A chain of flying schools teaches freestyle first-person-view (FPV) flying and repairs its own fleet. Students crash daily, so the cost of repairs matters as much as the purchase price. The schools need a 4 inch FPV quadcopter frame with its motors and speed controller fitted and wired. They add their own propellers, flight controller, radio, battery, and camera with its side plates and standoffs. Each craft travels in a case with its propellers on. It flies from grass and gravel, in dust and damp but not in rain.

A mechanic must be able to repair the most common crash damage to the frame at the field with hand tools, without soldering or stripping the craft. The motors must use the common mounting pattern, so that stocked spares fit.

| Item | Target or limit |
|---|---|
| Volume | 1,000 a year |
| Propellers | four, 101.6 mm; 1.5 mm centre pin, M2 screws on a 5 mm circle |
| Thrust | 4 N per propeller, in bursts |
| Payload | 150 g, battery and camera |
| Supply | 14.8 V four-cell pack, XT60 plug |
| Mass as delivered | at most 180 g |
| Plan size, propellers on, leads tucked in | at most 300 mm wide, 240 mm long |
| Turn rate | 600 degrees/s |
| Drop with payload, 1 m onto hard ground | no structural break |
| Motor mounting | four M2 on a 12 mm circle |
| Flight controller | 20 x 20 mm pattern, M2, above the speed controller |
| Camera | 19 mm wide, between 2 mm side plates |
| Price | 180 euros complete; 5 euros for the structural spare used most |

---

## What flight and crashes ask

With 150 g of payload and about 160 g of craft, the weight is 0.31 × 9.81 = 3.0 N. Full thrust is 4 × 4 = 16 N, about five times that. The schools' other equipment will reduce the ratio somewhat.

**Propeller torque.** The disc area is 0.0081 m², so the ideal power at 4 N is 4 × √(4 / (2 × 1.2 × 0.0081)) = 57 W. At 55% propeller efficiency this becomes 104 W. At an estimated 34,000 rpm, or 3,560 rad/s, the torque is 0.029 N m.

**Turning.** A 3 g propeller and the rotor have an inertia of about 3.3 × 10⁻⁶ kg m². At 600 degrees/s (10.5 rad/s) the gyroscopic couple is 3.3 × 10⁻⁶ × 3,560 × 10.5 = 0.12 N m. The shaft and bearings must carry it.

**Dropping.** From 1 m, the energy is 0.31 × 9.81 × 1 = 3.0 J, and one corner may take all of it.

## Fitting four discs in the case

The motors stand 165 mm apart across and 112 mm fore and aft. The discs clear each other by 10 mm and cover 267 × 214 mm. Their inner edges are 31.7 mm from the centre line, which leaves the nose and camera free.

| Choice | Alternative | Why it loses |
|---|---|---|
| Wide rotor layout | Square, at the 240 mm length limit | 138 mm spacing puts the discs 18 mm from the centre line, only 3 mm from the nose plates |
| Four separate arms | One-piece frame | Each break scraps a sheet of roughly 190 × 135 mm and means stripping the craft |
| Arms wedged in a forked key | Two screws alone | 0.1 mm of play each way at screws 15.5 mm apart lets a motor wander about 1 mm |
| Phenolic laminate | Carbon-epoxy laminate | Dearer spares, and still no pass in the drop |

## An arm that can be thrown away

Each arm is 4 mm thick, 9 mm wide in the shank and 21 mm wide at the motor. The weakest section is at the outer screw hole, where 9.2 mm of width remains: 9.2 × 4² / 6 = 24.5 mm³. Thrust and the gyroscopic couple together give (4 × 72 + 123) / 24.5 = 17 MPa, against about 100 MPa for phenolic laminate.

The drop is another matter. The arm breaks at about 100 × 24.5 / 72 = 34 N, after bending about 11 mm, so it stores only 0.19 J. Carbon-epoxy, some six times as strong and stiff, would store about 1.1 J of the 3.0 J. It would still break, and at a higher price. The 5 euro spare therefore decides for phenolic. Before release the schools must be asked whether an arm at that price may break in this drop. If not, carbon-epoxy arms over deeper soft feet have to be worked out and drop-tested, at more cost and mass.

The price of this choice is stiffness. With a modulus of 8 GPa the tip rises about 1.3 mm at full thrust, and the motor on its arm resonates near 60 Hz. The instructions delivered with each craft give this frequency and have the school set its flight controller's filters for it. Test flights must show whether that is enough; if not, the arms must be stiffer.

## Holding the roots without trapping them

The roots lie between two 2 mm plates. The lower plate runs forward to the camera and the upper one runs back to the tail. They overlap only at the arms, which saves about 3 g for each end left out.

At the centre line the two right-hand arms bring at most 2 × 4 × 82.5 = 660 N mm. Each plate has about 28 mm of width there, or 18.7 mm³, so the stress is 660 / (2 × 18.7) = 18 MPa.

A 4 mm key between the plates has four forks. Each root is a wedge of 10° a side, which seats without play. One bevelled corner stops an arm that is pushed in upside down. Two 2 mm dowels locate the key on both plates.

All eight arm screws enter from below. The inner nut sits 0.5 mm under the arm's top face, so a broken arm slides straight out once its two screws are removed.

## Motors for short bursts

The propeller bolts directly to the rotor; gears would add mass and parts to break. A bought stator of 18 × 4 mm, wound for 3,500 rpm/V, gives 2.7 mN m/A. It is rated at 0.027 N m and peaks at 0.04 N m at 15 A. Full thrust needs 0.029 N m, so it is for bursts only.

Two 3 × 6 × 2.5 mm shielded bearings stand 6.8 mm apart between centres. The couple loads each with 123 / 6.8 = 18 N, against a static rating of about 70 N. The shaft's 2.01 mm seat sees 123 / 0.80 = 154 MPa, against a yield strength above 1,000 MPa for hardened stainless steel. This bending reverses at every turn, so fatigue at the seat's sharp shoulder has to be worked out before release, and a radius added if it falls short. Thrust goes through the clip and washer into the lower bearing, and from there to a step in the base.

With the motor off its arm, the rotor comes out when its clip is pulled off, so a bent bell doesn't cost a whole motor.

## Feet, wires and power

A soft cup under each arm tip forms the foot. Aluminium bushes carry the motor screws' clamp past the soft material. With the craft empty, the arm screws' cone washers end 0.2 mm above level ground and shield the heads from gravel. The propellers sit only 22 mm up, so take-off from grass is to be tried, with deeper feet if the blades catch. Under the payload each arm bears about 0.6 N and bends 0.6 × 1.3 / 4 = 0.2 mm, so the washers may touch hard ground.

Three 22 AWG leads from each motor run under a cover on the arm to the speed controller's side edge. No cable crosses a moving joint. Four motors at 15 A draw 60 A, which is the plug's rating. The battery leads are 14 AWG. A 470 µF capacitor lies across the battery pads.

The speed controller floats on silicone grommets. Above its spacers, 6.7 mm of each M2 screw remains for the flight controller and nut.

## Pieces and how they are made

Routing needs no mould, which suits 1,000 sets a year and the price aim. Window corners have radii of at least 1.1 mm, so a 2 mm cutter reaches them; the upper plate's two 1.6 mm slots need a smaller one. The foot has a three-dimensional shape and is needed 4,000 times a year, which justifies a simple two-plate mould.

| Piece | Material | Process |
|---|---|---|
| Arms, key, three plates | phenolic laminate | routed from 4 and 2 mm sheet |
| Cone washers, guard bushes | aluminium 6061-T6 | turned, anodised |
| Motor bases | aluminium 6061-T6 | turned, milled, anodised |
| Bell tops | aluminium 7075-T6 | turned, milled, anodised |
| Flux rings | mild steel S235 | turned, plated |
| Shafts | stainless steel 420 | turned, hardened, ground |
| Tip guards | TPU | injection moulded |
| Wire covers | ABS | sawn from extruded channel |
| Speed controller board | FR4 | etched, placed, reflowed |

Stators, magnets, bearings, clips, screws, nuts, dowels, silicone mounts, leads and plug are bought.

## Building it, and changing an arm

1. Build and balance the motors.
2. Fit the stack screws in the upper plate now, because the arms will cover their heads.
3. Set the key on the lower plate. Push in each arm and drive its inner screw.
4. Lower the upper plate onto the dowels and drive the outer screws.
5. Fit guards, motors, speed controller, leads and covers.
6. Pass the battery leads through the top plate before soldering the plug, which can't pass the two small windows that they use. The plate is delivered loose, so that the school can fit its boards underneath before setting the plate on its standoffs.

To change an arm, peel off the cover, remove four motor screws and two arm screws, and pull the arm out. The motor stays on its leads.

## Verdict on each target

| Target | Verdict |
|---|---|
| 1,000 a year | Processes suit it; output to be tested |
| Propeller seat | Met: 1.5 mm pin, four M2 on 5 mm |
| 4 N per propeller | To be tested; above rated torque, below peak |
| 150 g payload | Met: 16 N of thrust for 3.0 N of weight; frame stresses below 20 MPa, at most three times that at hole edges, against about 100 MPa |
| 14.8 V, XT60 | Met: 16.8 V fully charged, against 25.2 V; 43 A at full thrust, against 60 A |
| 180 g | 160 g estimated; to be weighed |
| 300 × 240 mm | Met: 267 × 214 mm |
| 600 degrees/s | To be tested in flight; the bearings carry it by calculation, 18 N each against about 70 N; shaft fatigue open |
| 1 m drop | Missed: an arm can break |
| Arm change without soldering | Met: six screws and a taped cover |
| Motor pattern | Met: four M2 on 12 mm |
| Flight controller | Met: 20 × 20 mm, M2 |
| Camera | Met: 20.4 mm between side plates, for 19 mm |
| Dust and damp | To be tested; bearings have shields only, and the speed controller still needs a protective lacquer |
| 180 and 5 euros | Not costed, which must be done before release; phenolic sheet, routing and sawn covers serve it |

Two repairs remain open: a bent stack screw means lifting the upper plate, and a broken top plate means unsoldering the plug. If the schools need either in the field, the screws must come out from above and the lead windows must open to the plate's edge.

There is also no fuse or stop button: the radio disarms the motors, and pulling the plug isolates them. A crash can short the pack and start a fire, and a hand may have to reach past turning propellers to the plug. The lead stays unfused, as is usual on such craft, because a blown fuse would stop all four motors in the air. The instructions delivered with each craft therefore have the school set its flight controller, before the first flight, to stop the motors when the radio link is lost. After every crash the pilot disarms, waits until the propellers stand still, and only then reaches in to unplug. This can't prevent a short in the crash itself, so the risk of fire remains. A fuse that carries 60 A and opens only on a short has to be worked out, and the schools asked whether they want it.

The model still has the phenolic arms and the present feet, not the carbon-epoxy arms and deeper feet that the schools' answer may call for.

design.py (build123d, millimetres) builds the pieces and their assembly, and ends with product, the parts list, where each made piece names the folder of its shop programs. Its other words: bodies: what moves as one, the first standing still; joins: how the copies of a body hold; joints: a tree, each at 0 in the pose drawn; cables: drawn only; order: each copy with the way it comes from, and how far; show: about six seconds of the product at work; in_place: wound, tied or threaded where it sits; yearly: how many are made in a year; spec: the ratings, loads, sizes and flows of such a product; drives: what moves each axis; tools: tool points with their payload. Part 1 of 2:

FILE: design.py
import math

from build123d import *


# ---- Layout ----
MOTOR_X, MOTOR_Y = 82.5, 56
ARM_ANGLE = 32.5
# The nose, with the camera slots, is +y. Rotors 1 to 4 in a flight controller's usual order: rear right, front right, rear left, front left.
CORNERS = [(1, -1), (1, 1), (-1, -1), (-1, 1)]
BELL_TURN = [4, 5, 61, 69]
PLATE_T, ARM_T = 2, 4
ARM_Z = 4.5
LOWER_Z = ARM_Z - PLATE_T
UPPER_Z = ARM_Z + ARM_T
DECK_Z = UPPER_Z + PLATE_T
M2_CLEAR, M3_CLEAR = 2.2, 3.2
STACK = 20  # standard 20 x 20 M2 board pattern

# ---- Arm: x runs outward from the motor axis. Outlines are (x, y, corner radius) of one half ----
OUTER_BOLT, BOLT_PAD_W = -72, 12.8
ARM_HALF = [(15.8, 4, 4.5), (8.5, 8.2, 10), (-5.5, 10.8, 5), (-15.5, 4.5, 22), (-62, 4.5, 30), (OUTER_BOLT, BOLT_PAD_W / 2, 12)]
ARM_ROOT, ROOT_W, WEDGE_ANGLE, WEDGE_R = -92.5, 9.2, 10, 20  # the root narrows as a wedge and then runs straight
ROOT_BEVEL, ROOT_BEVEL_R, ROOT_CORNER_R = 2.8, 2, 1.2  # on one corner only: upside down, an arm stops 2 mm short in the key
INNER_BOLT = -87.5
MOTOR_PCD = 12  # standard motor pattern, four M2
CLIP_RELIEF_D = 7
TIP_HOLE_X, TIP_HOLE_D = 10.5, 4
NUT_D, NUT_H = 6.3, 1.5  # M3 press nut for laminate
NUT_HOLE_D, NUT_SHANK_H = 4.2, 1.5
KNURL_D, KNURL_TEETH = 4.28, 18  # its crests are 4.5 across and broach the hole
NUT_POCKET_D, NUT_POCKET_H = 6.6, 2
KEY_X, KEY_Y, KEY_WAIST_R = 14, 13, 3
FORK_END, FORK_W, FORK_TIP_R = -75, 16.4, 0.8
KEY_PLAY, KEY_END_PLAY = 0.05, 0.2  # beside the straight root and at its end; the wedge seats without play
KEY_T = ARM_T
DOWEL_D, DOWEL_L, DOWEL_PRESS_D, DOWEL_SLIP_D = 2, 8, 1.95, 2.1  # ISO 2338
DOWELS = [(11.5, 1.2), (-11.5, -1.2)]  # off the centre line, so that the key goes in one way up only

# ---- Plates ----
STANDOFF_X, STANDOFF_END_Y, STANDOFF_MID_Y = 12, 59, 26.7
UPPER_HALF = [(0, -59.8, 4), (3.5, -61.7, 2), (3.6, -64.4, 0.8), (15.4, -62.8, 3), (15.4, -37, 25), (20.5, -25.5, 10), (28.2, -19.5, 5), (21.5, -1, 22), (28, 17.5, 5), (21.5, 23.6, 5), (0, 15, 8)]
UPPER_VENT = [(0, -24.3, 2.5), (7.8, -16.5, 1.2), (5, -13.8, 1.2)]
UPPER_KITE = [(0, -39.2, 1.1), (5.9, -53.6, 1.1), (0, -55.8, 3)]
UPPER_SLANT = [(4.2, -32.2, 1.1), (9.5, -37, 1.5), (9.5, -46.8, 1.1), (4.2, -38, 1.5)]
TAIL_STACK_Y, TAIL_HOLE_D = -41, 2
TIE_SLOT_X, TIE_SLOT_L, TIE_SLOT_W = 6.2, 3.8, 1.6
CSK_D = 4.6
LOWER_HALF = [(0, -13, 4), (21.5, -23.6, 5), (28, -17.5, 5), (19, 0, 6), (28.2, 19.5, 5), (20, 25.5, 10), (15.3, 35, 25), (15.3, 61.4, 3), (0, 63, 30)]
LOWER_KITE = [(0, 38, 1.1), (5, 52.5, 2), (0, 57.5, 2)]
LOWER_SLANT = [(4.2, 28.5, 1.1), (8.2, 33, 1.5), (8.2, 45.5, 1.1), (4.2, 36, 1.5)]
LOWER_VENT = [(0, 15, 1.5), (5, 19.5, 1.5), (2.5, 24, 1.5)]
CAMERA_SLOT_X, CAMERA_SLOT_YS, CAMERA_SLOT_L, CAMERA_SLOT_W = 11.2, (35.5, 50), 5.6, 2.1  # tabs of 2 mm camera plates
TOP_HALF = [(0, -54.6, 4), (8.6, -63, 2), (15.2, -62.4, 4), (15.2, -30, 25), (20.9, -16.8, 4), (15.6, -4, 25), (16.4, 9, 20), (17.9, 15.5, 4), (15.1, 23, 20), (15.1, 62, 3), (8, 62, 2.5), (5.5, 50.5, 3), (0, 47, 4)]
TOP_DIAMOND = [(0, -42.6, 1.1), (5.6, -26.5, 2), (0, -17.8, 1.1)]
TOP_TRIANGLE = [(0, 31.8, 1.1), (7.4, 44.6, 1.5)]
TOP_STRAP = [(3.4, -12.8, 2), (11.4, -23.2, 1.1), (15, -16.5, 2), (11.8, -5, 15), (10.6, 7.8, 1.1), (3.4, 0, 2)]
TOP_TAIL = [(3.8, -47.5, 2), (9.4, -54, 1.1), (9.4, -32.4, 1.1), (3.8, -42, 2)]
TOP_LEAD = [(3.3, 24.8, 1.1), (3.3, 7.8, 1.1), (12, 21.5, 1.8)]
TOP_AT, TOP_TILT = (8.8, 50.4, 21.8), (123.5, -11, 18)

# ---- Cone washer ----
CONE_D, CONE_TIP_D, CONE_H, CONE_WEB, CONE_BORE = 9, 7.2, 2.3, 0.5, 6

# ---- Tip guard, in the arm's coordinates ----
GUARD_H = UPPER_Z
GUARD_HALF = [(18.1, 5.3, 6.8), (9.5, 10.3, 12), (0.5, 11.8, 20), (-8, 14.4, 4), (-13.4, 8, 5)]
GUARD_PARTING, GUARD_DRAFT, GUARD_EDGE_R, GUARD_PLAY = 1.5, 1.5, 1.2, 0.1
GUARD_RAMP = (-1.5, -9.5)  # the side walls fall to the floor between these
SPUR = [(4.2, 10, 0), (12.4, 7, 0), (13.3, 15.3, 0.5)]
SPUR_TOP_SLOPE, SPUR_UNDER_SLOPE = 14, 6
# A flanged bush takes each motor screw's clamp past the TPU: 0.2 N m gives 80 MPa on the arm, and the tip stays 1.7 under the winding.
BUSH_D, BUSH_L, BUSH_FLANGE_D, BUSH_FLANGE_T, BUSH_GRIP = 3.8, 1.5, 5.5, 0.4, 0.1  # the guard's hole is that much smaller and its floor that much thicker
BUSH_EDGE = 0.1
MOTOR_SCREW_Z = ARM_Z - BUSH_L
HEAD_POCKET_D, HEAD_POCKET_H, DRAIN_D = BUSH_FLANGE_D + 0.2, MOTOR_SCREW_Z + BUSH_FLANGE_T - BUSH_GRIP, 4

# ---- Wire cover and sleeve ----
COVER_X, COVER_L, COVER_W, COVER_H, COVER_WALL, COVER_R = -62, 40, 8.2, 4.2, 1, 0.6
TAPE_T = 0.2
WIRE_D, WIRE_PITCH = 1.5, 1.55  # 22 AWG silicone wire
SLEEVE_X, SLEEVE_L, SLEEVE_W, SLEEVE_H, SLEEVE_WALL = -19.5, 11, 5.7, 2.4, 0.4

# ---- Motor, size 1804: z from the underside of its base ----
BASE_D, BASE_RIM_H, BASE_RIM_R = 19.4, 1, 8.4
BASE_SPOKE_H, BASE_SPOKE_R, BASE_SPOKE_W, BASE_WINDOW_FILLET = 2.8, 7.8, 4, 1.05
BASE_HUB_D, TUBE_D, TUBE_BORE = 9.6, 7.96, 5.2
BEARING_BORE, BEARING_D, BEARING_W = 3, 6, 2.5  # MR63ZZ
RACE_INNER_D, SHIELD_BORE, RACE_OUTER_D, BALL_PCD, BALL_D, BALLS = 3.9, 4.2, 5.1, 4.5, 0.9, 8
BEARING_SEAT_D = BEARING_D - 0.01
STATOR_D, STATOR_H, STATOR_Z = 18, 4, 5.3
STATOR_BORE, YOKE_D, TEETH, TOOTH_W, SHOE_T, SLOT_W = 8, 10.2, 12, 1.9, 0.7, 1
TUBE_TOP = STATOR_Z + STATOR_H
COIL_R, COIL_STEP, COIL_BUILD = 5.3, 0.68, (0.4, 0.55, 0.75, 0.9)
TAIL_X, TAIL_D = -6, 0.7
BELL_D, RING_Z, RING_H = 23, 4.2, 7.3
RING_BORE = 20.8
POLES, MAGNET_ARC, MAGNET_H, MAGNET_Z, AIR_GAP, GLUE_LINE = 14, 21, 4.5, 5, 0.2, 0.02
COMB_H, COMB_PLAY = 1, 0.03  # fourteen teeth of the bell's spigot space the magnets, which stop on the floors between them
COMB_Z = MAGNET_Z + MAGNET_H - COMB_H
PUTTY_T, PUTTY_ARC = 0.7, 9  # as drawn it offsets the clip's open side; the balancing machine gives each rotor's place and amount
SHIM_D, SHIM_T = 4, 0.3  # the lower one is picked for 0.05 of end play
BELL_Z = TUBE_TOP + SHIM_T
BELL_SEAT_Z = RING_Z + RING_H
BELL_RIM_Z, BELL_HUB_Z, BELL_HUB_R, BELL_CHAMFER = 12.1, 13.3, 5, 0.3
BELL_INNER_R, BELL_UNDER_Z = 9.6, 11
BELL_BOSS_D, SPIGOT_D, BELL_BORE = 8, RING_BORE + 0.04, 2
SPOKES, SPOKE_W, SPOKE_OFFSET, SPOKE_SWEEP = 5, 1.8, 2.7, 15
HUB_FLAT, HUB_FLAT_ANGLE, WINDOW_FILLET = 4.2, 65, 0.8
WEB_Z, WEB_ANGLE = 11.7, 24
FLUTE_D, FLUTE_DEPTH, FLUTE_FROM, FLUTE_TO = 1, 0.35, 4.8, 9.6
PROP_PCD, PROP_HOLE_TURN, PROP_PIN_D, SHAFT_TOP = 5, 24, 1.5, 16.5  # standard T-mount propeller seat
SHAFT_D, SHAFT_SEAT_D, SHAFT_END = BEARING_BORE - 0.005, BELL_BORE + 0.01, -2
SHAFT_TAPER = (0.1, 0.6)  # the lead-in of the press seat, below the hub's face
CLIP_GROOVE_D, CLIP_D, CLIP_T, CLIP_GROOVE_W, CLIP_MOUTH = 1.9, 4.5, 0.5, 0.55, 1.6  # DIN 6799; full speed spreads its jaws by 0.01 of the 0.3 that frees it
LEAD_IN = 0.2

# ---- Speed controller and its mounts ----
STACK_NUT_H, STACK_SCREW_L = 1.6, 20
GROMMET_D, GROMMET_FLANGE, GROMMET_NECK, GROMMET_BORE = 5, 2.3, 3, 1.8
SPACER_D, SPACER_H, SPACER_NECK = 5.3, 2.8, 0.8
ESC_T = 1.6
ESC_Z = DECK_Z + STACK_NUT_H + GROMMET_FLANGE
ESC_TOP = ESC_Z + ESC_T
ESC_HALF = [(13.5, -14.5, 1.5), (16.6, -12.6, 1), (16.6, 12.6, 1), (13.5, 14.5, 1.5), (8, 14.5, 1), (5.4, 19.4, 1)]
PHASE_PAD_X, PHASE_PAD_PITCH, PHASE_PAD_L, PHASE_PAD_W = 14.9, 4.2, 2.6, 2.8
BATTERY_PAD_X, BATTERY_PAD_Y, BATTERY_PAD_W, BATTERY_PAD_L = 2.85, 16, 4.4, 5
BATTERY_HOLE_D = 2.8  # plated, for the lead's bared end
CAP_D, CAP_L, CAP_PITCH, CAP_LEG_D, CAP_BEND_R = 8, 20, 3.5, 0.6, 1  # 470 uF across the battery pads, lying under the two leads
CAP_HOLE_D, CAP_HOLE_Y, CAP_Y, CAP_Z = 0.8, 18.2, 20.5, 11.8
BED_W, BED_L, BED_H = 5, 9, 2
SOCKET_W, SOCKET_L, SOCKET_H, SOCKET_PINS = 10, 4.25, 2.9, 8  # JST SH, 1 mm pitch
SOCKET_Y = -13.9
LEAD_D = 3.4  # 14 AWG silicone wire
PLUG_AT, PLUG_HEADING, PLUG_RISE, PLUG_ROLL = (-39, 80, 14.5), 150, 18, -45
PLUG_W, PLUG_T, PLUG_L, PLUG_PITCH = 15.6, 8.1, 16, 7.2  # standard XT60
PLUG_KEY, PLUG_WALL, PLUG_PIN_D, PLUG_DEPTH = 2.7, 0.9, 3.5, 8


def mirrored(half):
    """A whole outline from its half on the +x side."""
    return half + [(-x, y, r) for x, y, r in reversed(half) if x]


def along_arm(half):
    """A whole outline from its half on the +y side."""
    return half + [(x, -y, r) for x, y, r in reversed(half) if y]


def outline(corners):
    """A flat shape through corners (x, y, radius)."""
    points = [(x, y) for x, y, _ in corners]
    if sum(a[0] * b[1] - a[1] * b[0] for a, b in zip(points, points[1:] + points[:1])) < 0:
        points.reverse()
    with BuildSketch() as shape:
        Polygon(*points, align=None)
        for x, y, radius in corners:
            if radius:
                fillet(shape.vertices().sort_by_distance((x, y, 0))[0], radius)
    return shape.sketch


def both_sides(window):
    return [outline(window), outline([(-x, y, r) for x, y, r in window])]


def arm_place(corner, z=0):
    """Origin on the motor axis, x outward along the arm."""
    sx, sy = corner
    heading = math.degrees(math.atan2(sy * math.sin(math.radians(ARM_ANGLE)), sx * math.cos(math.radians(ARM_ANGLE))))
    return Location((sx * MOTOR_X, sy * MOTOR_Y, z), (0, 0, heading))


def bolt_points(x):
    return [tuple((arm_place(corner) * Pos(x, 0)).position)[:2] for corner in CORNERS]


def motor_holes():
    return [tuple(Vector(MOTOR_PCD / 2, 0).rotate(Axis.Z, 45 + 90 * k))[:2] for k in range(4)]


def stack_points(y=0):
    return [(sx * STACK / 2, y + sy * STACK / 2) for sx, sy in CORNERS]


def standoff_points(*ys):
    return [(sx * STANDOFF_X, y) for y in ys for sx in (1, -1)]


def camera_slots():
    with BuildSketch() as slots:
        with Locations(*[(sx * CAMERA_SLOT_X, y) for y in CAMERA_SLOT_YS for sx in (1, -1)]):
            SlotOverall(CAMERA_SLOT_L, CAMERA_SLOT_W, rotation=90)
    return slots.sketch


def revolved(profile):
    """The half section (radius, z) of a round piece."""
    with BuildSketch(Plane.XZ) as section:
        add(outline([(r, z, 0) for r, z in profile]))
    return section.sketch


def arm_outline(side_play=0, end_play=0):
    """With play: the fork of the key that takes its root."""
    flank, end = ROOT_W / 2 + side_play, ARM_ROOT - end_play
    half = ARM_HALF + [(OUTER_BOLT - (BOLT_PAD_W / 2 - flank) / math.tan(math.radians(WEDGE_ANGLE)), flank, WEDGE_R)]
    nose = [(end + ROOT_BEVEL, flank, ROOT_BEVEL_R), (end, flank - ROOT_BEVEL, ROOT_BEVEL_R), (end, -flank, ROOT_CORNER_R)]
    return outline(half + nose + [(x, -y, r) for x, y, r in reversed(half)])


def make_arm():
    with BuildPart() as arm:
        extrude(arm_outline(), ARM_T)
        with Locations((0, 0, ARM_T)):
            Hole(CLIP_RELIEF_D / 2)
            with Locations(*motor_holes()):
                Hole(M2_CLEAR / 2)
            with Locations((TIP_HOLE_X, 0)):
                Hole(TIP_HOLE_D / 2)
            with Locations((OUTER_BOLT, 0)):
                Hole(M3_CLEAR / 2)
            with Locations((INNER_BOLT, 0)):
                CounterBoreHole(NUT_HOLE_D / 2, NUT_POCKET_D / 2, NUT_POCKET_H)
    return arm.part


def make_arm_key():
    """Four forks, dowelled to both plates. Each arm is pushed home on its wedge, and is guided here while its screws are slack."""
    (x0, y0, _), (x1, y1, _) = ((arm_place((1, 1)) * Pos(FORK_END, side * FORK_W / 2)).position for side in (1, -1))
    blank = outline(mirrored([(0, -KEY_Y, KEY_WAIST_R), (x0, -y0, FORK_TIP_R), (x1, -y1, FORK_TIP_R), (KEY_X, 0, KEY_WAIST_R), (x1, y1, FORK_TIP_R), (x0, y0, FORK_TIP_R), (0, KEY_Y, KEY_WAIST_R)]))
    fork = arm_outline(KEY_PLAY, KEY_END_PLAY)
    mouths = [(arm_place(corner) * Pos(FORK_END, side * ROOT_W / 2)).position for corner in CORNERS for side in (1, -1)]
    with BuildPart() as key:
        with BuildSketch() as star:
            add(blank)
            with Locations(*map(arm_place, CORNERS)):
                add(fork, mode=Mode.SUBTRACT)
            fillet([star.vertices().sort_by_distance(mouth)[0] for mouth in mouths], FORK_TIP_R)
        extrude(amount=KEY_T)
        with Locations(*DOWELS):
            Hole(DOWEL_PRESS_D / 2)
    return key.part


def make_upper_plate():
    with BuildPart() as plate:
        with BuildSketch():
            add(outline(mirrored(UPPER_HALF)))
            add([outline(mirrored(UPPER_VENT)), outline(mirrored(UPPER_KITE)), *both_sides(UPPER_SLANT)], mode=Mode.SUBTRACT)
            with Locations((TIE_SLOT_X, -STANDOFF_END_Y), (-TIE_SLOT_X, -STANDOFF_END_Y)):
                SlotOverall(TIE_SLOT_L, TIE_SLOT_W, mode=Mode.SUBTRACT)
        extrude(amount=PLATE_T)
        with Locations(*bolt_points(OUTER_BOLT)):
            Hole(NUT_HOLE_D / 2)
        with Locations(*standoff_points(-STANDOFF_END_Y)):
            Hole(M2_CLEAR / 2)
        with Locations(*stack_points(TAIL_STACK_Y)):
            Hole(TAIL_HOLE_D / 2)
        with Locations(*DOWELS):
            Hole(DOWEL_SLIP_D / 2)
        with Locations(*[Location(point, (180, 0, 0)) for point in map(Vector, stack_points())]):
            CounterSinkHole(M2_CLEAR / 2, CSK_D / 2, counter_sink_angle=90)
    return plate.part


def make_lower_plate():
    with BuildPart() as plate:
        with BuildSketch():
            add(outline(mirrored(LOWER_HALF)))
            add([outline(mirrored(LOWER_VENT)), outline(mirrored(LOWER_KITE)), *both_sides(LOWER_SLANT), camera_slots()], mode=Mode.SUBTRACT)
        extrude(amount=PLATE_T)
        with Locations(*bolt_points(OUTER_BOLT), *bolt_points(INNER_BOLT)):
            Hole(M3_CLEAR / 2)
        with Locations(*standoff_points(STANDOFF_END_Y, STANDOFF_MID_Y)):
            Hole(M2_CLEAR / 2)
        with Locations(*DOWELS):
            Hole(DOWEL_SLIP_D / 2)
    return plate.part


def make_top_plate():
    with BuildPart() as plate:
        with BuildSketch():
            add(outline(mirrored(TOP_HALF)))
            add([outline(mirrored(TOP_DIAMOND)), outline(mirrored(TOP_TRIANGLE)), camera_slots()], mode=Mode.SUBTRACT)
            add([*both_sides(TOP_STRAP), *both_sides(TOP_TAIL), *both_sides(TOP_LEAD)], mode=Mode.SUBTRACT)
        extrude(amount=PLATE_T)
        with Locations(*standoff_points(STANDOFF_END_Y, STANDOFF_MID_Y, -STANDOFF_END_Y)):
            Hole(M2_CLEAR / 2)
    return plate.part


def make_cone_washer():
    with BuildPart() as washer:
        revolve(revolved([(M3_CLEAR / 2, 0), (CONE_D / 2, 0), (CONE_D / 2, CONE_WEB), (CONE_TIP_D / 2, CONE_H), (CONE_BORE / 2, CONE_H), (CONE_BORE / 2, CONE_WEB), (M3_CLEAR / 2, CONE_WEB)]), Axis.Z)
    return washer.part


def drafted(plan, z, height, angle):
    """The plan at z, raised (or sunk, if height is negative) with walls that lean in by angle."""
    start = Plane((0, 0, z), z_dir=(0, 0, height))
    with BuildPart() as block:
        extrude(Pos(0, 0, z) * plan, abs(height), dir=start.z_dir)
        draft([face for face in block.faces() if abs(face.normal_at().Z) < 0.01], start, angle)
    return block.part


def guard_spur():
    root = Vector(*SPUR[0][:2])
    with BuildPart() as spur:
        add([drafted(outline(SPUR), GUARD_PARTING, height, GUARD_DRAFT) for height in (GUARD_H - GUARD_PARTING - 0.1, 0.1 - GUARD_PARTING)])
        split(bisect_by=Plane(root + (0, 0, GUARD_H - 0.3)).rotated((-SPUR_TOP_SLOPE, 0, 0)), keep=Keep.BOTTOM)
        split(bisect_by=Plane(root + (0, 0, 0.3)).rotated((SPUR_UNDER_SLOPE, 0, 0)), keep=Keep.TOP)
    return spur.part


def make_tip_guard():
    """A TPU cup round the arm's tip, with a foot and two spurs."""
    rim, spur = outline(along_arm(GUARD_HALF)), guard_spur()
    with BuildPart() as guard:
        add([drafted(rim, GUARD_PARTING, height, GUARD_DRAFT) for height in (GUARD_H, -GUARD_PARTING)])
        with BuildSketch(Plane.XZ):
            add(outline([(25, GUARD_H, 0), (GUARD_RAMP[0], GUARD_H, 8), (GUARD_RAMP[1], ARM_Z, 4), (-20, ARM_Z, 0), (-20, 12, 0), (25, 12, 0)]))
        extrude(amount=20, both=True, mode=Mode.SUBTRACT)
        crown = [face for face in guard.faces() if face.normal_at().Z > 0.5]
        fillet([edge for face in crown for edge in face.edges() if sum(edge in other.edges() for other in crown) == 1], GUARD_EDGE_R)
        fillet(guard.faces().sort_by(Axis.Z)[0].edges(), GUARD_EDGE_R)
        add([spur, spur.mirror(Plane.XZ)])
        add([drafted(offset(arm_outline(), GUARD_PLAY), ARM_Z, ARM_T + 1, -1), guard_pins()], mode=Mode.SUBTRACT)
    return guard.part


def guard_pins():
    """The screw pockets and the drain under the shaft, drafted toward the sole."""
    low = (Align.CENTER, Align.CENTER, Align.MIN)
    with BuildPart() as pins:
        Cone(DRAIN_D / 2, DRAIN_D / 2 - 0.1, ARM_Z, align=low)
        with Locations(*motor_holes()):
            Cone(HEAD_POCKET_D / 2 + 0.06, HEAD_POCKET_D / 2, HEAD_POCKET_H, align=low)
            Cylinder((BUSH_D - BUSH_GRIP) / 2, ARM_Z, align=low)
    return pins.part


def make_guard_bush():
    bore, barrel, flange = M2_CLEAR / 2, BUSH_D / 2, BUSH_FLANGE_D / 2
    with BuildPart() as bush:
        revolve(revolved([(bore, 0), (flange, 0), (flange, BUSH_FLANGE_T), (barrel, BUSH_FLANGE_T), (barrel, BUSH_L - BUSH_EDGE), (barrel - BUSH_EDGE, BUSH_L), (bore, BUSH_L)]), Axis.Z)
    return bush.part


def cover_section():
    outer, inner, roof = COVER_W / 2, COVER_W / 2 - COVER_WALL, COVER_H - COVER_WALL
    return outline(mirrored([(inner, roof, COVER_R), (inner, 0, 0), (outer, 0, 0), (outer, COVER_H, COVER_R)]))


def make_wire_cover():
    with BuildPart() as cover:
        with BuildSketch(Plane.YZ):
            add(cover_section())
        extrude(amount=COVER_L)
    return cover.part


def make_cover_tape():
    with BuildPart() as tape:
        Box(COVER_L, COVER_W, TAPE_T, align=(Align.MIN, Align.CENTER, Align.MIN))
    return tape.part


# ---- Motor ----
def base_windows():
    with BuildSketch() as windows:
        Circle(BASE_RIM_R)
        Circle(BASE_HUB_D / 2 + 0.2, mode=Mode.SUBTRACT)
        for angle in (45, -45):
            Rectangle(BASE_D, BASE_SPOKE_W, rotation=angle, mode=Mode.SUBTRACT)
        fillet([v for v in windows.vertices() if abs(v.Y) > 0.01], BASE_WINDOW_FILLET)
    return windows.sketch


def make_motor_base():
    seat, tube = BEARING_SEAT_D / 2, TUBE_D / 2
    with BuildPart() as base:
        revolve(revolved([(seat + LEAD_IN, 0), (BASE_D / 2, 0), (BASE_D / 2, BASE_RIM_H), (BASE_RIM_R, BASE_RIM_H), (BASE_SPOKE_R, BASE_SPOKE_H), (BASE_HUB_D / 2, BASE_SPOKE_H),
                          (BASE_HUB_D / 2, STATOR_Z), (tube, STATOR_Z), (tube, TUBE_TOP - LEAD_IN), (tube - LEAD_IN, TUBE_TOP), (seat + LEAD_IN, TUBE_TOP), (seat, TUBE_TOP - LEAD_IN),
                          (seat, TUBE_TOP - BEARING_W), (TUBE_BORE / 2, TUBE_TOP - BEARING_W), (TUBE_BORE / 2, BEARING_W), (seat, BEARING_W), (seat, LEAD_IN)]), Axis.Z)
        extrude(base_windows(), BASE_SPOKE_H, mode=Mode.SUBTRACT)
        with Locations(*motor_holes()):
            Hole(1)  # M2
    return base.part


def make_stator_core():
    with BuildPart() as core:
        with BuildSketch():
            Circle(STATOR_D / 2)
            Circle(STATOR_D / 2 - SHOE_T, mode=Mode.SUBTRACT)
            with PolarLocations(STATOR_D / 2, TEETH, start_angle=180 / TEETH):
                Rectangle(3 * SHOE_T, SLOT_W, mode=Mode.SUBTRACT)
            with PolarLocations(0, TEETH):
                Rectangle(STATOR_D / 2 - SHOE_T / 2, TOOTH_W, align=(Align.MIN, Align.CENTER))
            Circle(YOKE_D / 2)
            Circle(STATOR_BORE / 2, mode=Mode.SUBTRACT)
        extrude(amount=STATOR_H)
        chamfer(core.edges().filter_by(GeomType.CIRCLE).filter_by(lambda e: abs(e.radius - STATOR_BORE / 2) < 0.01), 0.3)
    return core.part


def wire_z():
    return BASE_RIM_H + SLEEVE_H / 2


def make_winding():
    """Twelve coils, the links between them and three tails, on the stator's own origin."""
    with BuildPart() as coil:
        for k, build in enumerate(COIL_BUILD):
            with BuildSketch(Plane.YZ.offset(COIL_R + k * COIL_STEP)):
                with Locations((0, STATOR_H / 2)):
                    RectangleRounded(TOOTH_W + 2 * build, STATOR_H + 2 * build, build + 0.2)
                    Rectangle(TOOTH_W, STATOR_H, mode=Mode.SUBTRACT)
            extrude(amount=COIL_STEP)
    with BuildPart() as winding:
        with PolarLocations(0, TEETH):
            add(coil.part)
        with BuildSketch(Plane.XY.offset(-0.4)):
            Circle(-TAIL_X + 0.7)
            Circle(-TAIL_X - 0.5, mode=Mode.SUBTRACT)
        extrude(amount=-0.7)
        with BuildSketch(Plane.XY.offset(-0.9)):
            with Locations(*[(TAIL_X, k * WIRE_PITCH) for k in (-1, 0, 1)]):
                Circle(TAIL_D / 2)
        extrude(amount=wire_z() - WIRE_D / 2 - STATOR_Z + 0.9)
    return winding.part


def make_lead_bead():
    """Resin round the joints of leads and winding."""
    mouth = SLEEVE_X + SLEEVE_L
    with BuildPart() as bead:
        with BuildSketch(Plane.YZ.offset(mouth)):
            with Locations((0, wire_z() + 0.1)):
                RectangleRounded(SLEEVE_W - 0.3, SLEEVE_H - 0.2, 0.9)
        extrude(amount=TAIL_X + 0.2 - mouth)
        with BuildSketch(Plane.YZ.offset(mouth)):
            with Locations((0, wire_z())):
                SlotOverall(SLEEVE_W - 2 * SLEEVE_WALL, SLEEVE_H - 2 * SLEEVE_WALL)
        extrude(amount=TAIL_X + 0.2 - mouth, mode=Mode.SUBTRACT)
        with Locations(*[(TAIL_X, k * WIRE_PITCH) for k in (-1, 0, 1)]):
            Hole(TAIL_D / 2, depth=STATOR_Z)
    return bead.part


def make_lead_sleeve():
    with BuildPart() as sleeve:
        with BuildSketch(Plane.YZ):
            SlotOverall(SLEEVE_W, SLEEVE_H)
            SlotOverall(SLEEVE_W - 2 * SLEEVE_WALL, SLEEVE_H - 2 * SLEEVE_WALL, mode=Mode.SUBTRACT)
        extrude(amount=SLEEVE_L)
    return sleeve.part


def bell_height(radius):
    """The bell's crown falls from the hub to the rim."""
    return BELL_HUB_Z - (BELL_HUB_Z - BELL_RIM_Z) * max(radius - BELL_HUB_R, 0) / (BELL_D / 2 - BELL_CHAMFER - BELL_HUB_R)


def bell_windows(web):
    """The five openings between the swept spokes; with web, less the low web behind each spoke."""
    pitch, far = 360 / SPOKES, BELL_D
    corner = (HUB_FLAT - (SPOKE_OFFSET + SPOKE_W / 2) * math.sin(math.radians(HUB_FLAT_ANGLE))) / math.cos(math.radians(HUB_FLAT_ANGLE))
    above, below = (Align.CENTER, Align.MIN), (Align.CENTER, Align.MAX)
    with BuildSketch() as window:
        Circle(BELL_INNER_R)
        with Locations(Pos(corner, SPOKE_OFFSET + SPOKE_W / 2) * Rot(0, 0, WEB_ANGLE if web else 0)):
            Rectangle(far, far, align=above, mode=Mode.INTERSECT)
        with Locations(Rot(0, 0, pitch) * Pos(0, SPOKE_OFFSET - SPOKE_W / 2)):
            Rectangle(far, far, align=below, mode=Mode.INTERSECT)
        with Locations(Rot(0, 0, HUB_FLAT_ANGLE - 90) * Pos(0, HUB_FLAT)):
            Rectangle(far, far, align=above, mode=Mode.INTERSECT)
        fillet(window.vertices(), WINDOW_FILLET)
    with BuildSketch() as windows:
        with PolarLocations(0, SPOKES, start_angle=-SPOKE_SWEEP):
            add(window.sketch)
    return windows.sketch


def flute_lines():
    """Centres of the ball that cuts the groove along each spoke."""
    ends = [Vector(x, SPOKE_OFFSET, bell_height(math.hypot(x, SPOKE_OFFSET)) + FLUTE_D / 2 - FLUTE_DEPTH) for x in (FLUTE_FROM, FLUTE_TO)]
    return [[end.rotate(Axis.Z, 360 * k / SPOKES - SPOKE_SWEEP) for end in ends] for k in range(SPOKES)]


def prop_holes():
    return [tuple(Vector(PROP_PCD / 2, 0).rotate(Axis.Z, PROP_HOLE_TURN + 90 * k))[:2] for k in range(4)]


def seat_flanks():
    """The angles of the two teeth's faces beside the first magnet."""
    play = math.degrees(COMB_PLAY / BELL_INNER_R)
    return -play, MAGNET_ARC + play


def make_bell_top():
    bore, spigot, rim = BELL_BORE / 2, SPIGOT_D / 2, BELL_D / 2
    seat = outline([(0, 0, 0), *[tuple(Vector(rim, 0).rotate(Axis.Z, angle)) for angle in seat_flanks()]])
    with BuildPart() as bell:
        revolve(revolved([(bore + LEAD_IN, BELL_Z), (BELL_BOSS_D / 2, BELL_Z), (BELL_BOSS_D / 2, BELL_UNDER_Z), (BELL_INNER_R, BELL_UNDER_Z), (BELL_INNER_R, COMB_Z), (spigot - LEAD_IN, COMB_Z),
                          (spigot, COMB_Z + LEAD_IN), (spigot, BELL_SEAT_Z), (rim, BELL_SEAT_Z), (rim, BELL_RIM_Z - BELL_CHAMFER), (rim - BELL_CHAMFER, BELL_RIM_Z),
                          (BELL_HUB_R, BELL_HUB_Z), (bore, BELL_HUB_Z), (bore, BELL_Z + LEAD_IN)]), Axis.Z)
        with BuildSketch(Plane.XY.offset(COMB_Z)):
            with PolarLocations(0, POLES):
                add(seat)
        extrude(amount=COMB_H, mode=Mode.SUBTRACT)
        extrude(bell_windows(web=True), BELL_HUB_Z, mode=Mode.SUBTRACT)
        extrude(Pos(0, 0, WEB_Z) * bell_windows(web=False), BELL_HUB_Z, mode=Mode.SUBTRACT)
        for start, end in flute_lines():
            with BuildSketch(Plane((start + end) / 2, x_dir=end - start, z_dir=(end - start).cross(Vector(0, 0, 1)))) as ball_path:
                SlotCenterToCenter((end - start).length, FLUTE_D)
                split(bisect_by=Plane.XZ)
            revolve(axis=Axis(start, end - start), mode=Mode.SUBTRACT)
        with Locations(*prop_holes()):
            Hole(1, depth=BELL_HUB_Z)  # M2
    return bell.part


def make_flux_ring():
    bore, outer = RING_BORE / 2, BELL_D / 2
    with BuildPart() as ring:
        revolve(revolved([(bore, 0), (outer - LEAD_IN, 0), (outer, LEAD_IN), (outer, RING_H), (bore + LEAD_IN, RING_H), (bore, RING_H - LEAD_IN)]), Axis.Z)
    return ring.part


def make_magnet():
    inner, outer = STATOR_D / 2 + AIR_GAP, RING_BORE / 2 - GLUE_LINE
    with BuildPart() as magnet:
        revolve(revolved([(inner, 0), (outer, 0), (outer, MAGNET_H), (inner, MAGNET_H)]), Axis.Z, MAGNET_ARC)
    return magnet.part


def make_balancing_putty():
    """On the flux ring's lip, under the magnets."""
    outer = RING_BORE / 2
    with BuildPart() as putty:
        revolve(revolved([(outer - PUTTY_T, -PUTTY_T), (outer, -PUTTY_T), (outer, 0), (outer - PUTTY_T, 0)]), Axis.Z, PUTTY_ARC)
    return putty.part


def make_shaft():
    journal, seat, pin, groove = SHAFT_D / 2, SHAFT_SEAT_D / 2, PROP_PIN_D / 2, CLIP_GROOVE_D / 2
    with BuildPart() as shaft:
        revolve(revolved([(0, SHAFT_END), (journal - LEAD_IN, SHAFT_END), (journal, SHAFT_END + LEAD_IN), (journal, -SHIM_T - CLIP_GROOVE_W), (groove, -SHIM_T - CLIP_GROOVE_W), (groove, -SHIM_T),
                          (journal, -SHIM_T), (journal, BELL_Z), (seat, BELL_Z), (seat, BELL_HUB_Z - SHAFT_TAPER[1]), (pin, BELL_HUB_Z - SHAFT_TAPER[0]), (pin, SHAFT_TOP - LEAD_IN), (pin - LEAD_IN, SHAFT_TOP), (0, SHAFT_TOP)]), Axis.Z)
    return shaft.part


def tube(bore, outside, height, edge=0):
    with BuildPart() as ring:
        with BuildSketch():
            Circle(outside / 2)
            Circle(bore / 2, mode=Mode.SUBTRACT)
        extrude(amount=height)
        if edge:
            chamfer(ring.edges().filter_by(GeomType.CIRCLE), edge)
    return ring.part


def make_bearing_outer_ring():
    """With its raceway and both shields."""
    with BuildPart() as ring:
        add(tube(SHIELD_BORE, BEARING_D, BEARING_W, 0.1))
        with Locations((0, 0, BEARING_W / 2)):
            Cylinder(RACE_OUTER_D / 2, BEARING_W - 0.8, mode=Mode.SUBTRACT)
            Torus(BALL_PCD / 2, BALL_D / 2 + 0.01, mode=Mode.SUBTRACT)
    return ring.part


def make_bearing_inner_ring():
    """The balls are drawn as one with it"""
    with BuildPart() as ring:
        add(tube(BEARING_BORE, RACE_INNER_D, BEARING_W, 0.1))
        with Locations((0, 0, BEARING_W / 2)):
            with PolarLocations(BALL_PCD / 2, BALLS):
                Sphere(BALL_D / 2)
    return ring.part


def make_shaft_washer():
    return tube(BEARING_BORE + 0.05, SHIM_D, SHIM_T)


def make_shaft_clip():
    with BuildPart() as clip:
        with BuildSketch():
            Circle(CLIP_D / 2)
            Circle(CLIP_GROOVE_D / 2, mode=Mode.SUBTRACT)
            add(outline(along_arm([(0, CLIP_MOUTH / 2, 0), (CLIP_GROOVE_D / 2, CLIP_MOUTH / 2, 0), (CLIP_D / 2, CLIP_D / 4, 0)])), mode=Mode.SUBTRACT)
        extrude(amount=CLIP_T)
    return clip.part


# ---- Fasteners ----
def screw(d, length, head, socket, socket_depth):
    """head: its half section from the shank to the top."""
    top, tip = head[-1][1], 0.12 * d
    with BuildPart() as body:
        revolve(revolved([(0, -length), (d / 2 - tip, -length), (d / 2, tip - length), *head, (0, top)]), Axis.Z)
        with BuildSketch(Plane.XY.offset(top)):
            RegularPolygon(socket / 2, 6, major_radius=False)
        extrude(amount=-socket_depth, mode=Mode.SUBTRACT)
    return body.part


def make_arm_screw(length):
    return screw(3, length, [(1.5, 0), (2.85, 0), (2.85, 0.25), (2.6, 0.66), (2, 1.25), (1.25, 1.65)], 2, 1)


def make_motor_screw():
    return screw(2, 8, [(1, 0), (1.9, 0), (1.9, 1.8), (1.75, 2)], 1.5, 1.1)


def make_stack_screw():
    return screw(2, STACK_SCREW_L, [(1, -1.24), (2.24, 0)], 1.3, 0.8)


def make_key_dowel():
    with BuildPart() as dowel:
        Cylinder(DOWEL_D / 2, DOWEL_L, align=(Align.CENTER, Align.CENTER, Align.MIN))
        chamfer(dowel.edges().filter_by(GeomType.CIRCLE), 0.3)
    return dowel.part


def make_stack_nut():
    with BuildPart() as nut:
        with BuildSketch():
            RegularPolygon(2, 6, major_radius=False)
        extrude(amount=STACK_NUT_H)
        revolve(revolved([(1, 0), (2, 0), (2.31, 0.25), (2.31, STACK_NUT_H - 0.25), (2, STACK_NUT_H), (1, STACK_NUT_H)]), Axis.Z, mode=Mode.INTERSECT)
    return nut.part


def make_press_nut():
    with BuildPart() as nut:
        with BuildSketch():
            Circle(KNURL_D / 2)
            with PolarLocations(KNURL_D / 2, KNURL_TEETH):
                Rectangle(0.25, 0.25, rotation=45, mode=Mode.SUBTRACT)
        extrude(amount=-NUT_SHANK_H)
        Cylinder(NUT_D / 2, NUT_H, align=(Align.CENTER, Align.CENTER, Align.MIN))
        Hole(1.5)  # M3
    return nut.part


# ---- Electrics ----
def make_esc_board():
    with BuildPart() as board:
        extrude(outline(mirrored(ESC_HALF)), ESC_T)
        with Locations(*stack_points()):
            Hole(GROMMET_NECK / 2)
        with Locations(*[(side * BATTERY_PAD_X, BATTERY_PAD_Y) for side in (-1, 1)]):
            Hole(BATTERY_HOLE_D / 2)
        with Locations(*[(side * CAP_PITCH / 2, CAP_HOLE_Y) for side in (-1, 1)]):
            Hole(CAP_HOLE_D / 2)
    return board.part


def make_bulk_capacitor():
    """Its can lies along +y, and its legs are bent up into the battery tab."""
    with BuildPart() as capacitor:
        with BuildSketch(Plane.XZ):
            Circle(CAP_D / 2)
        extrude(amount=-CAP_L)
        fillet(capacitor.edges().filter_by(GeomType.CIRCLE), 0.6)
        for x in (CAP_PITCH / 2, -CAP_PITCH / 2):
            with BuildLine() as leg:
                FilletPolyline((x, 0, 0), (x, CAP_HOLE_Y - CAP_Y, 0), (x, CAP_HOLE_Y - CAP_Y, ESC_TOP - CAP_Z), radius=CAP_BEND_R)
            with BuildSketch(Plane.XZ):
                with Locations((x, 0)):
                    Circle(CAP_LEG_D / 2)
            sweep(path=leg.line)
    return capacitor.part


def make_grommet():
    bore, neck, rim, top = GROMMET_BORE / 2, GROMMET_NECK / 2, GROMMET_D / 2, ESC_T + GROMMET_FLANGE
    with BuildPart() as grommet:
        with BuildSketch(Plane.XZ):
            add(outline([(bore, -GROMMET_FLANGE, 0), (rim, -GROMMET_FLANGE, 0.8), (rim, 0, 0.3), (neck, 0, 0), (neck, ESC_T, 0), (rim, ESC_T, 0.3), (rim, top, 1), (bore, top, 0)]))
        revolve(axis=Axis.Z)
    return grommet.part


def make_stack_spacer():
    bore, neck, rim, top = GROMMET_BORE / 2, GROMMET_NECK / 2, SPACER_D / 2, SPACER_NECK + SPACER_H
    with BuildPart() as spacer:
        with BuildSketch(Plane.XZ):
            add(outline([(bore, 0, 0), (neck, 0, 0), (neck, SPACER_NECK, 0), (rim, SPACER_NECK, 0.9), (rim, top, 0.7), (bore, top, 0)]))
        revolve(axis=Axis.Z)
    return spacer.part


def make_signal_socket():
    """Its mouth faces -y, and it hangs under z = 0."""
    with BuildPart() as socket:
        Box(SOCKET_W, SOCKET_L, SOCKET_H, align=(Align.CENTER, Align.MIN, Align.MAX))
        with Locations((0, 0, -0.5)):
            Box(SOCKET_W - 1.4, SOCKET_L - 1, SOCKET_H - 1, align=(Align.CENTER, Align.MIN, Align.MAX), mode=Mode.SUBTRACT)
        with Locations((0, SOCKET_L - 1, -1.2)):
            with GridLocations(1, 0, SOCKET_PINS, 1):
                Box(0.2, 2.2, 0.6, align=(Align.CENTER, Align.MAX, Align.CENTER))
    return socket.part


def solder_mound(length, width, height):
    with BuildPart() as mound:
        with BuildSketch():
            RectangleRounded(length, width, 0.45 * min(length, width))
        extrude(amount=height)
        fillet(mound.edges().group_by(Axis.Z)[-1], 0.4 * min(length, width))
    return mound.part


def make_phase_solder():
    return solder_mound(PHASE_PAD_L, PHASE_PAD_W, 1.6)


def make_battery_solder():
    return solder_mound(BATTERY_PAD_W - 0.6, BATTERY_PAD_L - 0.4, LEAD_D)


TOP_PLACE = Location(TOP_AT, TOP_TILT) * Rot(0, 0, 90) * Pos(0, 0, -PLATE_T)
PLUG_PLACE = Location(PLUG_AT, (0, 0, PLUG_HEADING)) * Rot(0, -PLUG_RISE, 0) * Rot(PLUG_ROLL, 0, 0)
LEAD_WAYS = {  # side of the pad and of the plug, a point of the rise, the place in the top plate's window and the way through it
    "red": (-1, (-1.2, 35, 20.2), (7.45, 18.6), (-0.55, 0.72, 0.33)),
    "black": (1, (3.6, 36, 18.2), (-6.4, 18.6), (-0.55, 0.8, 0.2)),
}


def battery_lead(colour):
    side, rise, window, through = LEAD_WAYS[colour]
    start = Vector(side * BATTERY_PAD_X, BATTERY_PAD_Y + BATTERY_PAD_L / 2 - 0.2, ESC_TOP + LEAD_D / 2 + 0.05)
    eye = (TOP_PLACE * Pos(*window, PLATE_T / 2)).position
    end = (PLUG_PLACE * Pos(0, 0, -side * PLUG_PITCH / 2)).position
    with BuildPart() as lead:
        with BuildLine() as way:
            Spline(start, rise, eye, tangents=[(0, 1, 0), through])
            Spline(eye, end, tangents=[through, Plane(PLUG_PLACE).x_dir])
        with BuildSketch(Plane(start, z_dir=(0, 1, 0))):
            Circle(LEAD_D / 2)
        sweep(path=way.line)
    return lead.part


def make_red_lead():
    return battery_lead("red")


def make_black_lead():
    return battery_lead("black")


def make_capacitor_bed():
    """Silicone between the can and the two leads, so that the legs carry no shaking."""
    around = [Pos(0, CAP_Y, CAP_Z) * make_bulk_capacitor(), make_red_lead(), make_black_lead()]
    with BuildPart() as bed:
        with Locations((0, CAP_Y + CAP_L / 2, CAP_Z + CAP_D / 2 + BED_H / 4)):
            Box(BED_W, BED_L, BED_H)
        add(around, mode=Mode.SUBTRACT)
    return bed.part


def make_battery_plug():
    """Its two bevels, on the negative side, let it mate one way round only."""
    side, end = PLUG_T / 2, PLUG_W / 2
    section = outline(mirrored([(side - PLUG_KEY, -end, 1), (side, PLUG_KEY - end, 1), (side, end, 1)]))
    mouth = offset(section, -PLUG_WALL)
    with BuildPart() as plug:
        with BuildSketch(Plane.YZ):
            add(section)
        extrude(amount=PLUG_L)
        with BuildSketch(Plane.YZ.offset(PLUG_L)):
            add(mouth)
            with Locations((0, PLUG_PITCH / 2), (0, -PLUG_PITCH / 2)):
                Circle(PLUG_PIN_D / 2, mode=Mode.SUBTRACT)
        extrude(amount=-PLUG_DEPTH, mode=Mode.SUBTRACT)
    return plug.part


def phase_pads(corner):
    sx, sy = corner
    return [(sx * PHASE_PAD_X, sy * (k + 0.5) * PHASE_PAD_PITCH) for k in range(3)]


# Each motor lead after the cover, for the front right arm: round the press nut, up, and in to its pad.
PHASE_WAYS = [
    [((24.4, 22.4, 11.6), (-1, -0.15, 0.15)), ((19.9, 17, 13.2), (-0.1, -1, 0.2)), ((19.8, 8.5, 15), (-0.15, -1, 0.3))],
    [((23.6, 24.2, 11.4), (-1, -0.05, 0.08)), ((18.3, 18.6, 13.2), (-0.1, -1, 0.3)), ((18.1, 12, 15.9), (-0.15, -1, 0.35))],
    [((22.8, 26, 11.3), (-1, 0, 0.05)), ((16.6, 20.4, 14.2), (-0.25, -1, 0.55))],
]
PHASE_ENTRY = [(-0.85, -0.5, 0), (-0.75, -0.65, 0), (-0.3, -1, 0)]


def motor_lead(corner, k):
    sx, sy = corner
    motor = arm_place(corner, UPPER_Z)
    inward, across = list(-Plane(motor).x_dir), sx * sy * (k - 1) * WIRE_PITCH
    run = [(TAIL_X - TAIL_D / 2, wire_z()), (SLEEVE_X, wire_z()), (COVER_X + 8, wire_z()), (COVER_X, TAPE_T + COVER_H - COVER_WALL - WIRE_D / 2 - 0.05)]
    loop = [*PHASE_WAYS[k], ((*phase_pads((1, 1))[k], ESC_TOP + WIRE_D / 2 + 0.15), PHASE_ENTRY[k])]
    through = [["frame", list((motor * Pos(x, across, z)).position), inward] for x, z in run]
    through += [["frame", [sx * x, sy * y, z], [sx * u, sy * v, w]] for (x, y, z), (u, v, w) in loop]
    return {"d": WIRE_D, "finish": "black rubber", "through": through}

if __name__ == "__main__":
    arm, guard, cover, tape, cone = make_arm(), make_tip_guard(), make_wire_cover(), make_cover_tape(), make_cone_washer()
    base, core, winding, sleeve, bead = make_motor_base(), make_stator_core(), make_winding(), make_lead_sleeve(), make_lead_bead()
    bell, ring, magnet, shaft, shim, clip = make_bell_top(), make_flux_ring(), make_magnet(), make_shaft(), make_shaft_washer(), make_shaft_clip()
    outer_ring, inner_ring = make_bearing_outer_ring(), make_bearing_inner_ring()
    long_screw, short_screw, motor_screw, stack_screw = make_arm_screw(10), make_arm_screw(6), make_motor_screw(), make_stack_screw()
    press_nut, stack_nut, grommet, spacer = make_press_nut(), make_stack_nut(), make_grommet(), make_stack_spacer()
    phase_solder, battery_solder = make_phase_solder(), make_battery_solder()
    dowel, bush, putty = make_key_dowel(), make_guard_bush(), make_balancing_putty()
    motors = [arm_place(corner, UPPER_Z) for corner in CORNERS]
    rotors = [Location(motor.position, (0, 0, turn)) for motor, turn in zip(motors, BELL_TURN)]
    upward = Rot(180, 0, 0)
    assembly = Compound(children=[
        Pos(0, 0, LOWER_Z) * make_lower_plate(),  # Lower plate-1
        Pos(0, 0, UPPER_Z) * make_upper_plate(),  # Upper plate-1
        TOP_PLACE * make_top_plate(),  # Top plate-1
        Pos(0, 0, ARM_Z) * make_arm_key(),  # Arm key-1
        *[Pos(x, y, LOWER_Z) * dowel for x, y in DOWELS],  # Key dowel
        *[arm_place(corner, ARM_Z) * arm for corner in CORNERS],  # Arm
        *[Pos(x, y, DECK_Z) * press_nut for x, y in bolt_points(OUTER_BOLT)],  # Press nut
        *[Pos(x, y, UPPER_Z - NUT_POCKET_H) * press_nut for x, y in bolt_points(INNER_BOLT)],  # Press nut
        *[Pos(x, y, LOWER_Z) * upward * cone for x, y in bolt_points(OUTER_BOLT) + bolt_points(INNER_BOLT)],  # Cone washer
        *[Pos(x, y, LOWER_Z - CONE_WEB) * upward * long_screw for x, y in bolt_points(OUTER_BOLT)],  # Outer arm screw
        *[Pos(x, y, LOWER_Z - CONE_WEB) * upward * short_screw for x, y in bolt_points(INNER_BOLT)],  # Inner arm screw
        *[arm_place(corner) * guard for corner in CORNERS],  # Tip guard
        *[arm_place(corner) * Pos(x, y, MOTOR_SCREW_Z) * bush for corner in CORNERS for x, y in motor_holes()],  # Guard bush
        *[arm_place(corner) * Pos(x, y, MOTOR_SCREW_Z) * upward * motor_screw for corner in CORNERS for x, y in motor_holes()],  # Motor screw
        *[motor * Pos(COVER_X, 0, 0) * tape for motor in motors],  # Cover tape
        *[motor * Pos(COVER_X, 0, TAPE_T) * cover for motor in motors],  # Wire cover
        *[motor * base for motor in motors],  # Motor base
        *[motor * Pos(0, 0, STATOR_Z) * core for motor in motors],  # Stator core
        *[motor * Pos(0, 0, STATOR_Z) * winding for motor in motors],  # Stator winding
        *[motor * Pos(SLEEVE_X, 0, wire_z()) * sleeve for motor in motors],  # Lead sleeve
        *[motor * bead for motor in motors],  # Lead bead
        *[motor * Pos(0, 0, z) * outer_ring for motor in motors for z in (0, TUBE_TOP - BEARING_W)],  # Bearing outer ring
        *[rotor * Pos(0, 0, z) * inner_ring for rotor in rotors for z in (0, TUBE_TOP - BEARING_W)],  # Bearing inner ring
        *[rotor * bell for rotor in rotors],  # Bell top
        *[rotor * Pos(0, 0, RING_Z) * ring for rotor in rotors],  # Flux ring
        *[rotor * Rot(0, 0, 360 * k / POLES) * Pos(0, 0, MAGNET_Z) * magnet for rotor in rotors for k in range(POLES)],  # Magnet
        *[rotor * Rot(0, 0, -PUTTY_ARC / 2) * Pos(0, 0, MAGNET_Z) * putty for rotor in rotors],  # Balancing putty
        *[rotor * shaft for rotor in rotors],  # Shaft
        *[rotor * Pos(0, 0, z) * shim for rotor in rotors for z in (-SHIM_T, TUBE_TOP)],  # Shaft washer
        *[rotor * Pos(0, 0, -SHIM_T - CLIP_T) * clip for rotor in rotors],  # Shaft clip
        *[Pos(x, y, UPPER_Z + 0.06) * upward * stack_screw for x, y in stack_points()],  # Stack screw
        *[Pos(x, y, DECK_Z) * stack_nut for x, y in stack_points()],  # Stack nut
        *[Pos(x, y, ESC_Z) * grommet for x, y in stack_points()],  # Grommet
        *[Pos(x, y, ESC_TOP + GROMMET_FLANGE) * spacer for x, y in stack_points()],  # Stack spacer
        Pos(0, 0, ESC_Z) * make_esc_board(),  # ESC board-1
        Pos(0, SOCKET_Y, ESC_Z) * make_signal_socket(),  # Signal socket-1
        Pos(0, CAP_Y, CAP_Z) * make_bulk_capacitor(),  # Bulk capacitor-1
        make_capacitor_bed(),  # Capacitor bed-1
        *[Pos(x, y, ESC_TOP) * phase_solder for corner in CORNERS for x, y in phase_pads(corner)],  # Phase solder
        *[Pos(side * BATTERY_PAD_X, BATTERY_PAD_Y, ESC_TOP) * battery_solder for side in (-1, 1)],  # Battery solder
        make_red_lead(),  # Red lead-1
        make_black_lead(),  # Black lead-1
        PLUG_PLACE * make_battery_plug(),  # Battery plug-1
    ])

FOUR = (1, 2, 3, 4)
UP, DOWN = [0, 0, 1], [0, 0, -1]


def copies(piece, count=4, first=1):
    return [f"{piece}-{n}" for n in range(first, first + count)]


def of_motor(piece, count, n):
    return copies(piece, count, (n - 1) * count + 1)


def rotor_parts(n):
    return [f"Bell top-{n}", f"Flux ring-{n}", f"Shaft-{n}", f"Shaft clip-{n}", f"Balancing putty-{n}", *of_motor("Magnet", POLES, n), *of_motor("Shaft washer", 2, n), *of_motor("Bearing inner ring", 2, n)]


def motor_joins(n):
    return [
        # Shaft and flux ring are both pressed on wet with retaining compound
        [f"Shaft-{n}", f"Bell top-{n}", "press"],
        [f"Flux ring-{n}", f"Bell top-{n}", "press"],
        [f"Balancing putty-{n}", f"Flux ring-{n}", "glue"],
        [f"Shaft clip-{n}", f"Shaft-{n}", "snap"],
        *[[magnet, f"Flux ring-{n}", "glue"] for magnet in of_motor("Magnet", POLES, n)],
        *[[bearing, f"Motor base-{n}", "press"] for bearing in of_motor("Bearing outer ring", 2, n)],  # each seat wet with retaining compound, so that the ring can't creep when warm
        [f"Stator core-{n}", f"Motor base-{n}", "glue"],
        [f"Lead sleeve-{n}", f"Lead bead-{n}", "glue"],  # also shrunk onto the three leads
        [f"Lead bead-{n}", f"Stator winding-{n}", "glue"],
    ]


def motor_steps(n):
    outer, inner, washers = (of_motor(piece, 2, n) for piece in ("Bearing outer ring", "Bearing inner ring", "Shaft washer"))
    clip_side = list(Vector(-1, 0, 0).rotate(Axis.Z, BELL_TURN[n - 1]))
    return [
        {"group": f"bell {n}", "steps": [
            {"put": [f"Bell top-{n}"]},
            {"put": [f"Shaft-{n}"], "from": DOWN, "travel": 12},
            {"put": [f"Flux ring-{n}"], "from": DOWN, "travel": 18},
            {"put": of_motor("Magnet", POLES, n), "from": DOWN, "travel": 15},
            {"put": [washers[1]], "from": DOWN, "travel": 15}]},
        {"group": f"motor {n}", "steps": [
            {"put": [f"Motor base-{n}"]},
            {"put": [outer[0], inner[0]], "from": DOWN, "travel": 6},
            {"put": [outer[1], inner[1]], "from": UP, "travel": 6},
            {"put": [f"Stator core-{n}", f"Stator winding-{n}"], "from": UP, "travel": 12},
            {"put": [f"Lead sleeve-{n}"], "from": list(-Plane(arm_place(CORNERS[n - 1])).x_dir), "travel": 10},
            {"put": [f"Lead bead-{n}"], "in_place": "poured"},
            {"put": [f"@bell {n}"], "from": UP, "travel": 16},
            {"put": [washers[0]], "from": DOWN, "travel": 5},
            {"put": [f"Shaft clip-{n}"], "from": clip_side, "travel": 15},
            # The whole motor runs on the balancing machine, and takes putty until it meets grade G6.3 (0.009 g mm).
            {"put": [f"Balancing putty-{n}"], "from": DOWN, "travel": 8}]},
    ]


def screw_set(name, screw, washer):
    """The washer sits on the screw's head, which the driver holds point up."""
    return {"group": name, "steps": [{"put": [screw]}, {"put": [washer], "from": UP, "travel": 12}]}


def arm_groups(n):
    return [
        {"group": f"arm {n}", "steps": [{"put": [f"Arm-{n}"]}, {"put": [f"Press nut-{n + 4}"], "from": UP, "travel": 6}]},
        {"group": f"guard {n}", "steps": [{"put": [f"Tip guard-{n}"]}, {"put": of_motor("Guard bush", 4, n), "from": DOWN, "travel": 6}]},
        screw_set(f"outer screw {n}", f"Outer arm screw-{n}", f"Cone washer-{n}"),
        screw_set(f"inner screw {n}", f"Inner arm screw-{n}", f"Cone washer-{n + 4}"),
    ]


def arm_steps(n):
    """One hand pushes the arm home in its fork, and the other drives its inner screw before it lets go."""
    return [
        {"put": [f"@arm {n}"], "from": list(Plane(arm_place(CORNERS[n - 1])).x_dir), "travel": 30},
        {"put": [f"@inner screw {n}"], "from": DOWN, "travel": 10},
    ]


def motor_mounting(n):
    return [
        {"put": [f"@guard {n}"], "from": DOWN, "travel": 10},
        {"put": [f"@motor {n}"], "from": UP, "travel": 25},
        {"put": of_motor("Motor screw", 4, n), "from": DOWN, "travel": 14},
    ]


CARBON = {"material": "phenolic laminate", "finish": "#2b2b2f plastic"}
product = {
    "name": "4 inch FPV quadcopter",
    "yearly": 1000,
    "pieces": {
        "Lower plate": {"folder": "lower_plate", **CARBON},
        "Upper plate": {"folder": "upper_plate", **CARBON},
        "Top plate": {"folder": "top_plate", **CARBON},
        "Arm key": {"folder": "arm_key", **CARBON},
        "Arm": {"folder": "arm", **CARBON},
        "Cone washer": {"folder": "cone_washer", "material": "aluminium 6061-T6", "finish": "#18181a anodised aluminium"},
        "Tip guard": {"folder": "tip_guard", "material": "TPU", "finish": "#720c7c plastic"},
        "Guard bush": {"folder": "guard_bush", "material": "aluminium 6061-T6", "finish": "#18181a anodised aluminium"},
        "Wire cover": {"folder": "wire_cover", "material": "ABS", "finish": "black plastic"},
        "Motor base": {"folder": "motor_base", "material": "aluminium 6061-T6", "finish": "#18181a anodised aluminium"},
        "Bell top": {"folder": "bell_top", "material": "aluminium 7075-T6", "finish": "#c4162e anodised aluminium"},
        "Flux ring": {"folder": "flux_ring", "material": "mild steel S235", "finish": "#9aa4a8 steel"},
        "Shaft": {"folder": "shaft", "material": "stainless steel 420", "finish": "stainless steel"},
        "ESC board": {"folder": "esc_board", "material": "FR4", "finish": "black plastic"},
        "Press nut": {"bought": "knurled press nut M3, 6.3 x 3, for a 4.2 hole in laminate", "material": "free-cutting steel 11SMnPb30", "finish": "#66686c steel", "grams": 0.36,
                      "threads": [{"male": False, "d": 3, "pitch": 0.5, "from": [0, 0, NUT_H], "to": [0, 0, -NUT_SHANK_H]}]},
        "Outer arm screw": {"bought": "ISO7380 M3x10"},
        "Inner arm screw": {"bought": "ISO7380 M3x6"},
        "Motor screw": {"bought": "ISO4762 M2x8"},
        "Stack screw": {"bought": "ISO10642 M2x20", "finish": "nickel"},  # class 12.9
        "Stack nut": {"bought": "ISO4032 M2"},
        "Key dowel": {"bought": "ISO2338 2x8"},
        "Shaft clip": {"bought": "DIN6799 1.9"},
        "Shaft washer": {"bought": "shim washer 3 x 4 x 0.3", "material": "brass C260", "finish": "brass"},
        "Bearing outer ring": {"bought": "shielded ball bearing MR63ZZ, 3 x 6 x 2.5", "material": "bearing steel 100Cr6", "finish": "steel", "grams": 0.17},
        "Bearing inner ring": {"bought": "shielded ball bearing MR63ZZ, 3 x 6 x 2.5", "material": "bearing steel 100Cr6", "finish": "steel", "grams": 0.1},
        "Stator core": {"bought": "wound motor stator 1804, 12 slots, 0.2 mm laminations, 3500 rpm/V, 14.8 V 15 A", "material": "electrical steel M270-35A", "finish": "#4a5a48 paint", "grams": 2.7},
        "Stator winding": {"bought": "wound motor stator 1804, 12 slots, 0.2 mm laminations, 3500 rpm/V, 14.8 V 15 A", "material": "copper", "finish": "copper", "grams": 2},
        "Magnet": {"bought": "arc magnet N52H 3.6 x 4.5 x 1.2", "material": "neodymium", "finish": "nickel", "grams": 0.14},
        "Balancing putty": {"bought": "epoxy balancing putty", "material": "resin", "finish": "blue plastic", "grams": 0.0015},
        "Lead sleeve": {"bought": "adhesive-lined heat-shrink sleeve 4.8 x 12", "material": "rubber", "finish": "black rubber", "grams": 0.08},
        "Lead bead": {"bought": "epoxy potting resin", "material": "resin", "finish": "black plastic", "grams": 0.03},
        "Cover tape": {"bought": "double-sided acrylic tape 8 x 0.2", "material": "acrylic", "finish": "dark grey plastic", "grams": 0.07},
        "Grommet": {"bought": "silicone grommet M2 for a 3 mm hole", "material": "silicone", "finish": "#e0242c rubber", "grams": 0.09},
        "Stack spacer": {"bought": "silicone damping spacer M2", "material": "silicone", "finish": "#f28a14 rubber", "grams": 0.06},
        "Signal socket": {"bought": "JST SM08B-SRSS-TB socket, 8 pins", "material": "PA6", "finish": "white plastic", "grams": 0.15},
        "Bulk capacitor": {"bought": "low-ESR electrolytic capacitor 470 uF 35 V, 8 x 20", "material": "aluminium 1050-H14", "finish": "black plastic", "grams": 1.6},
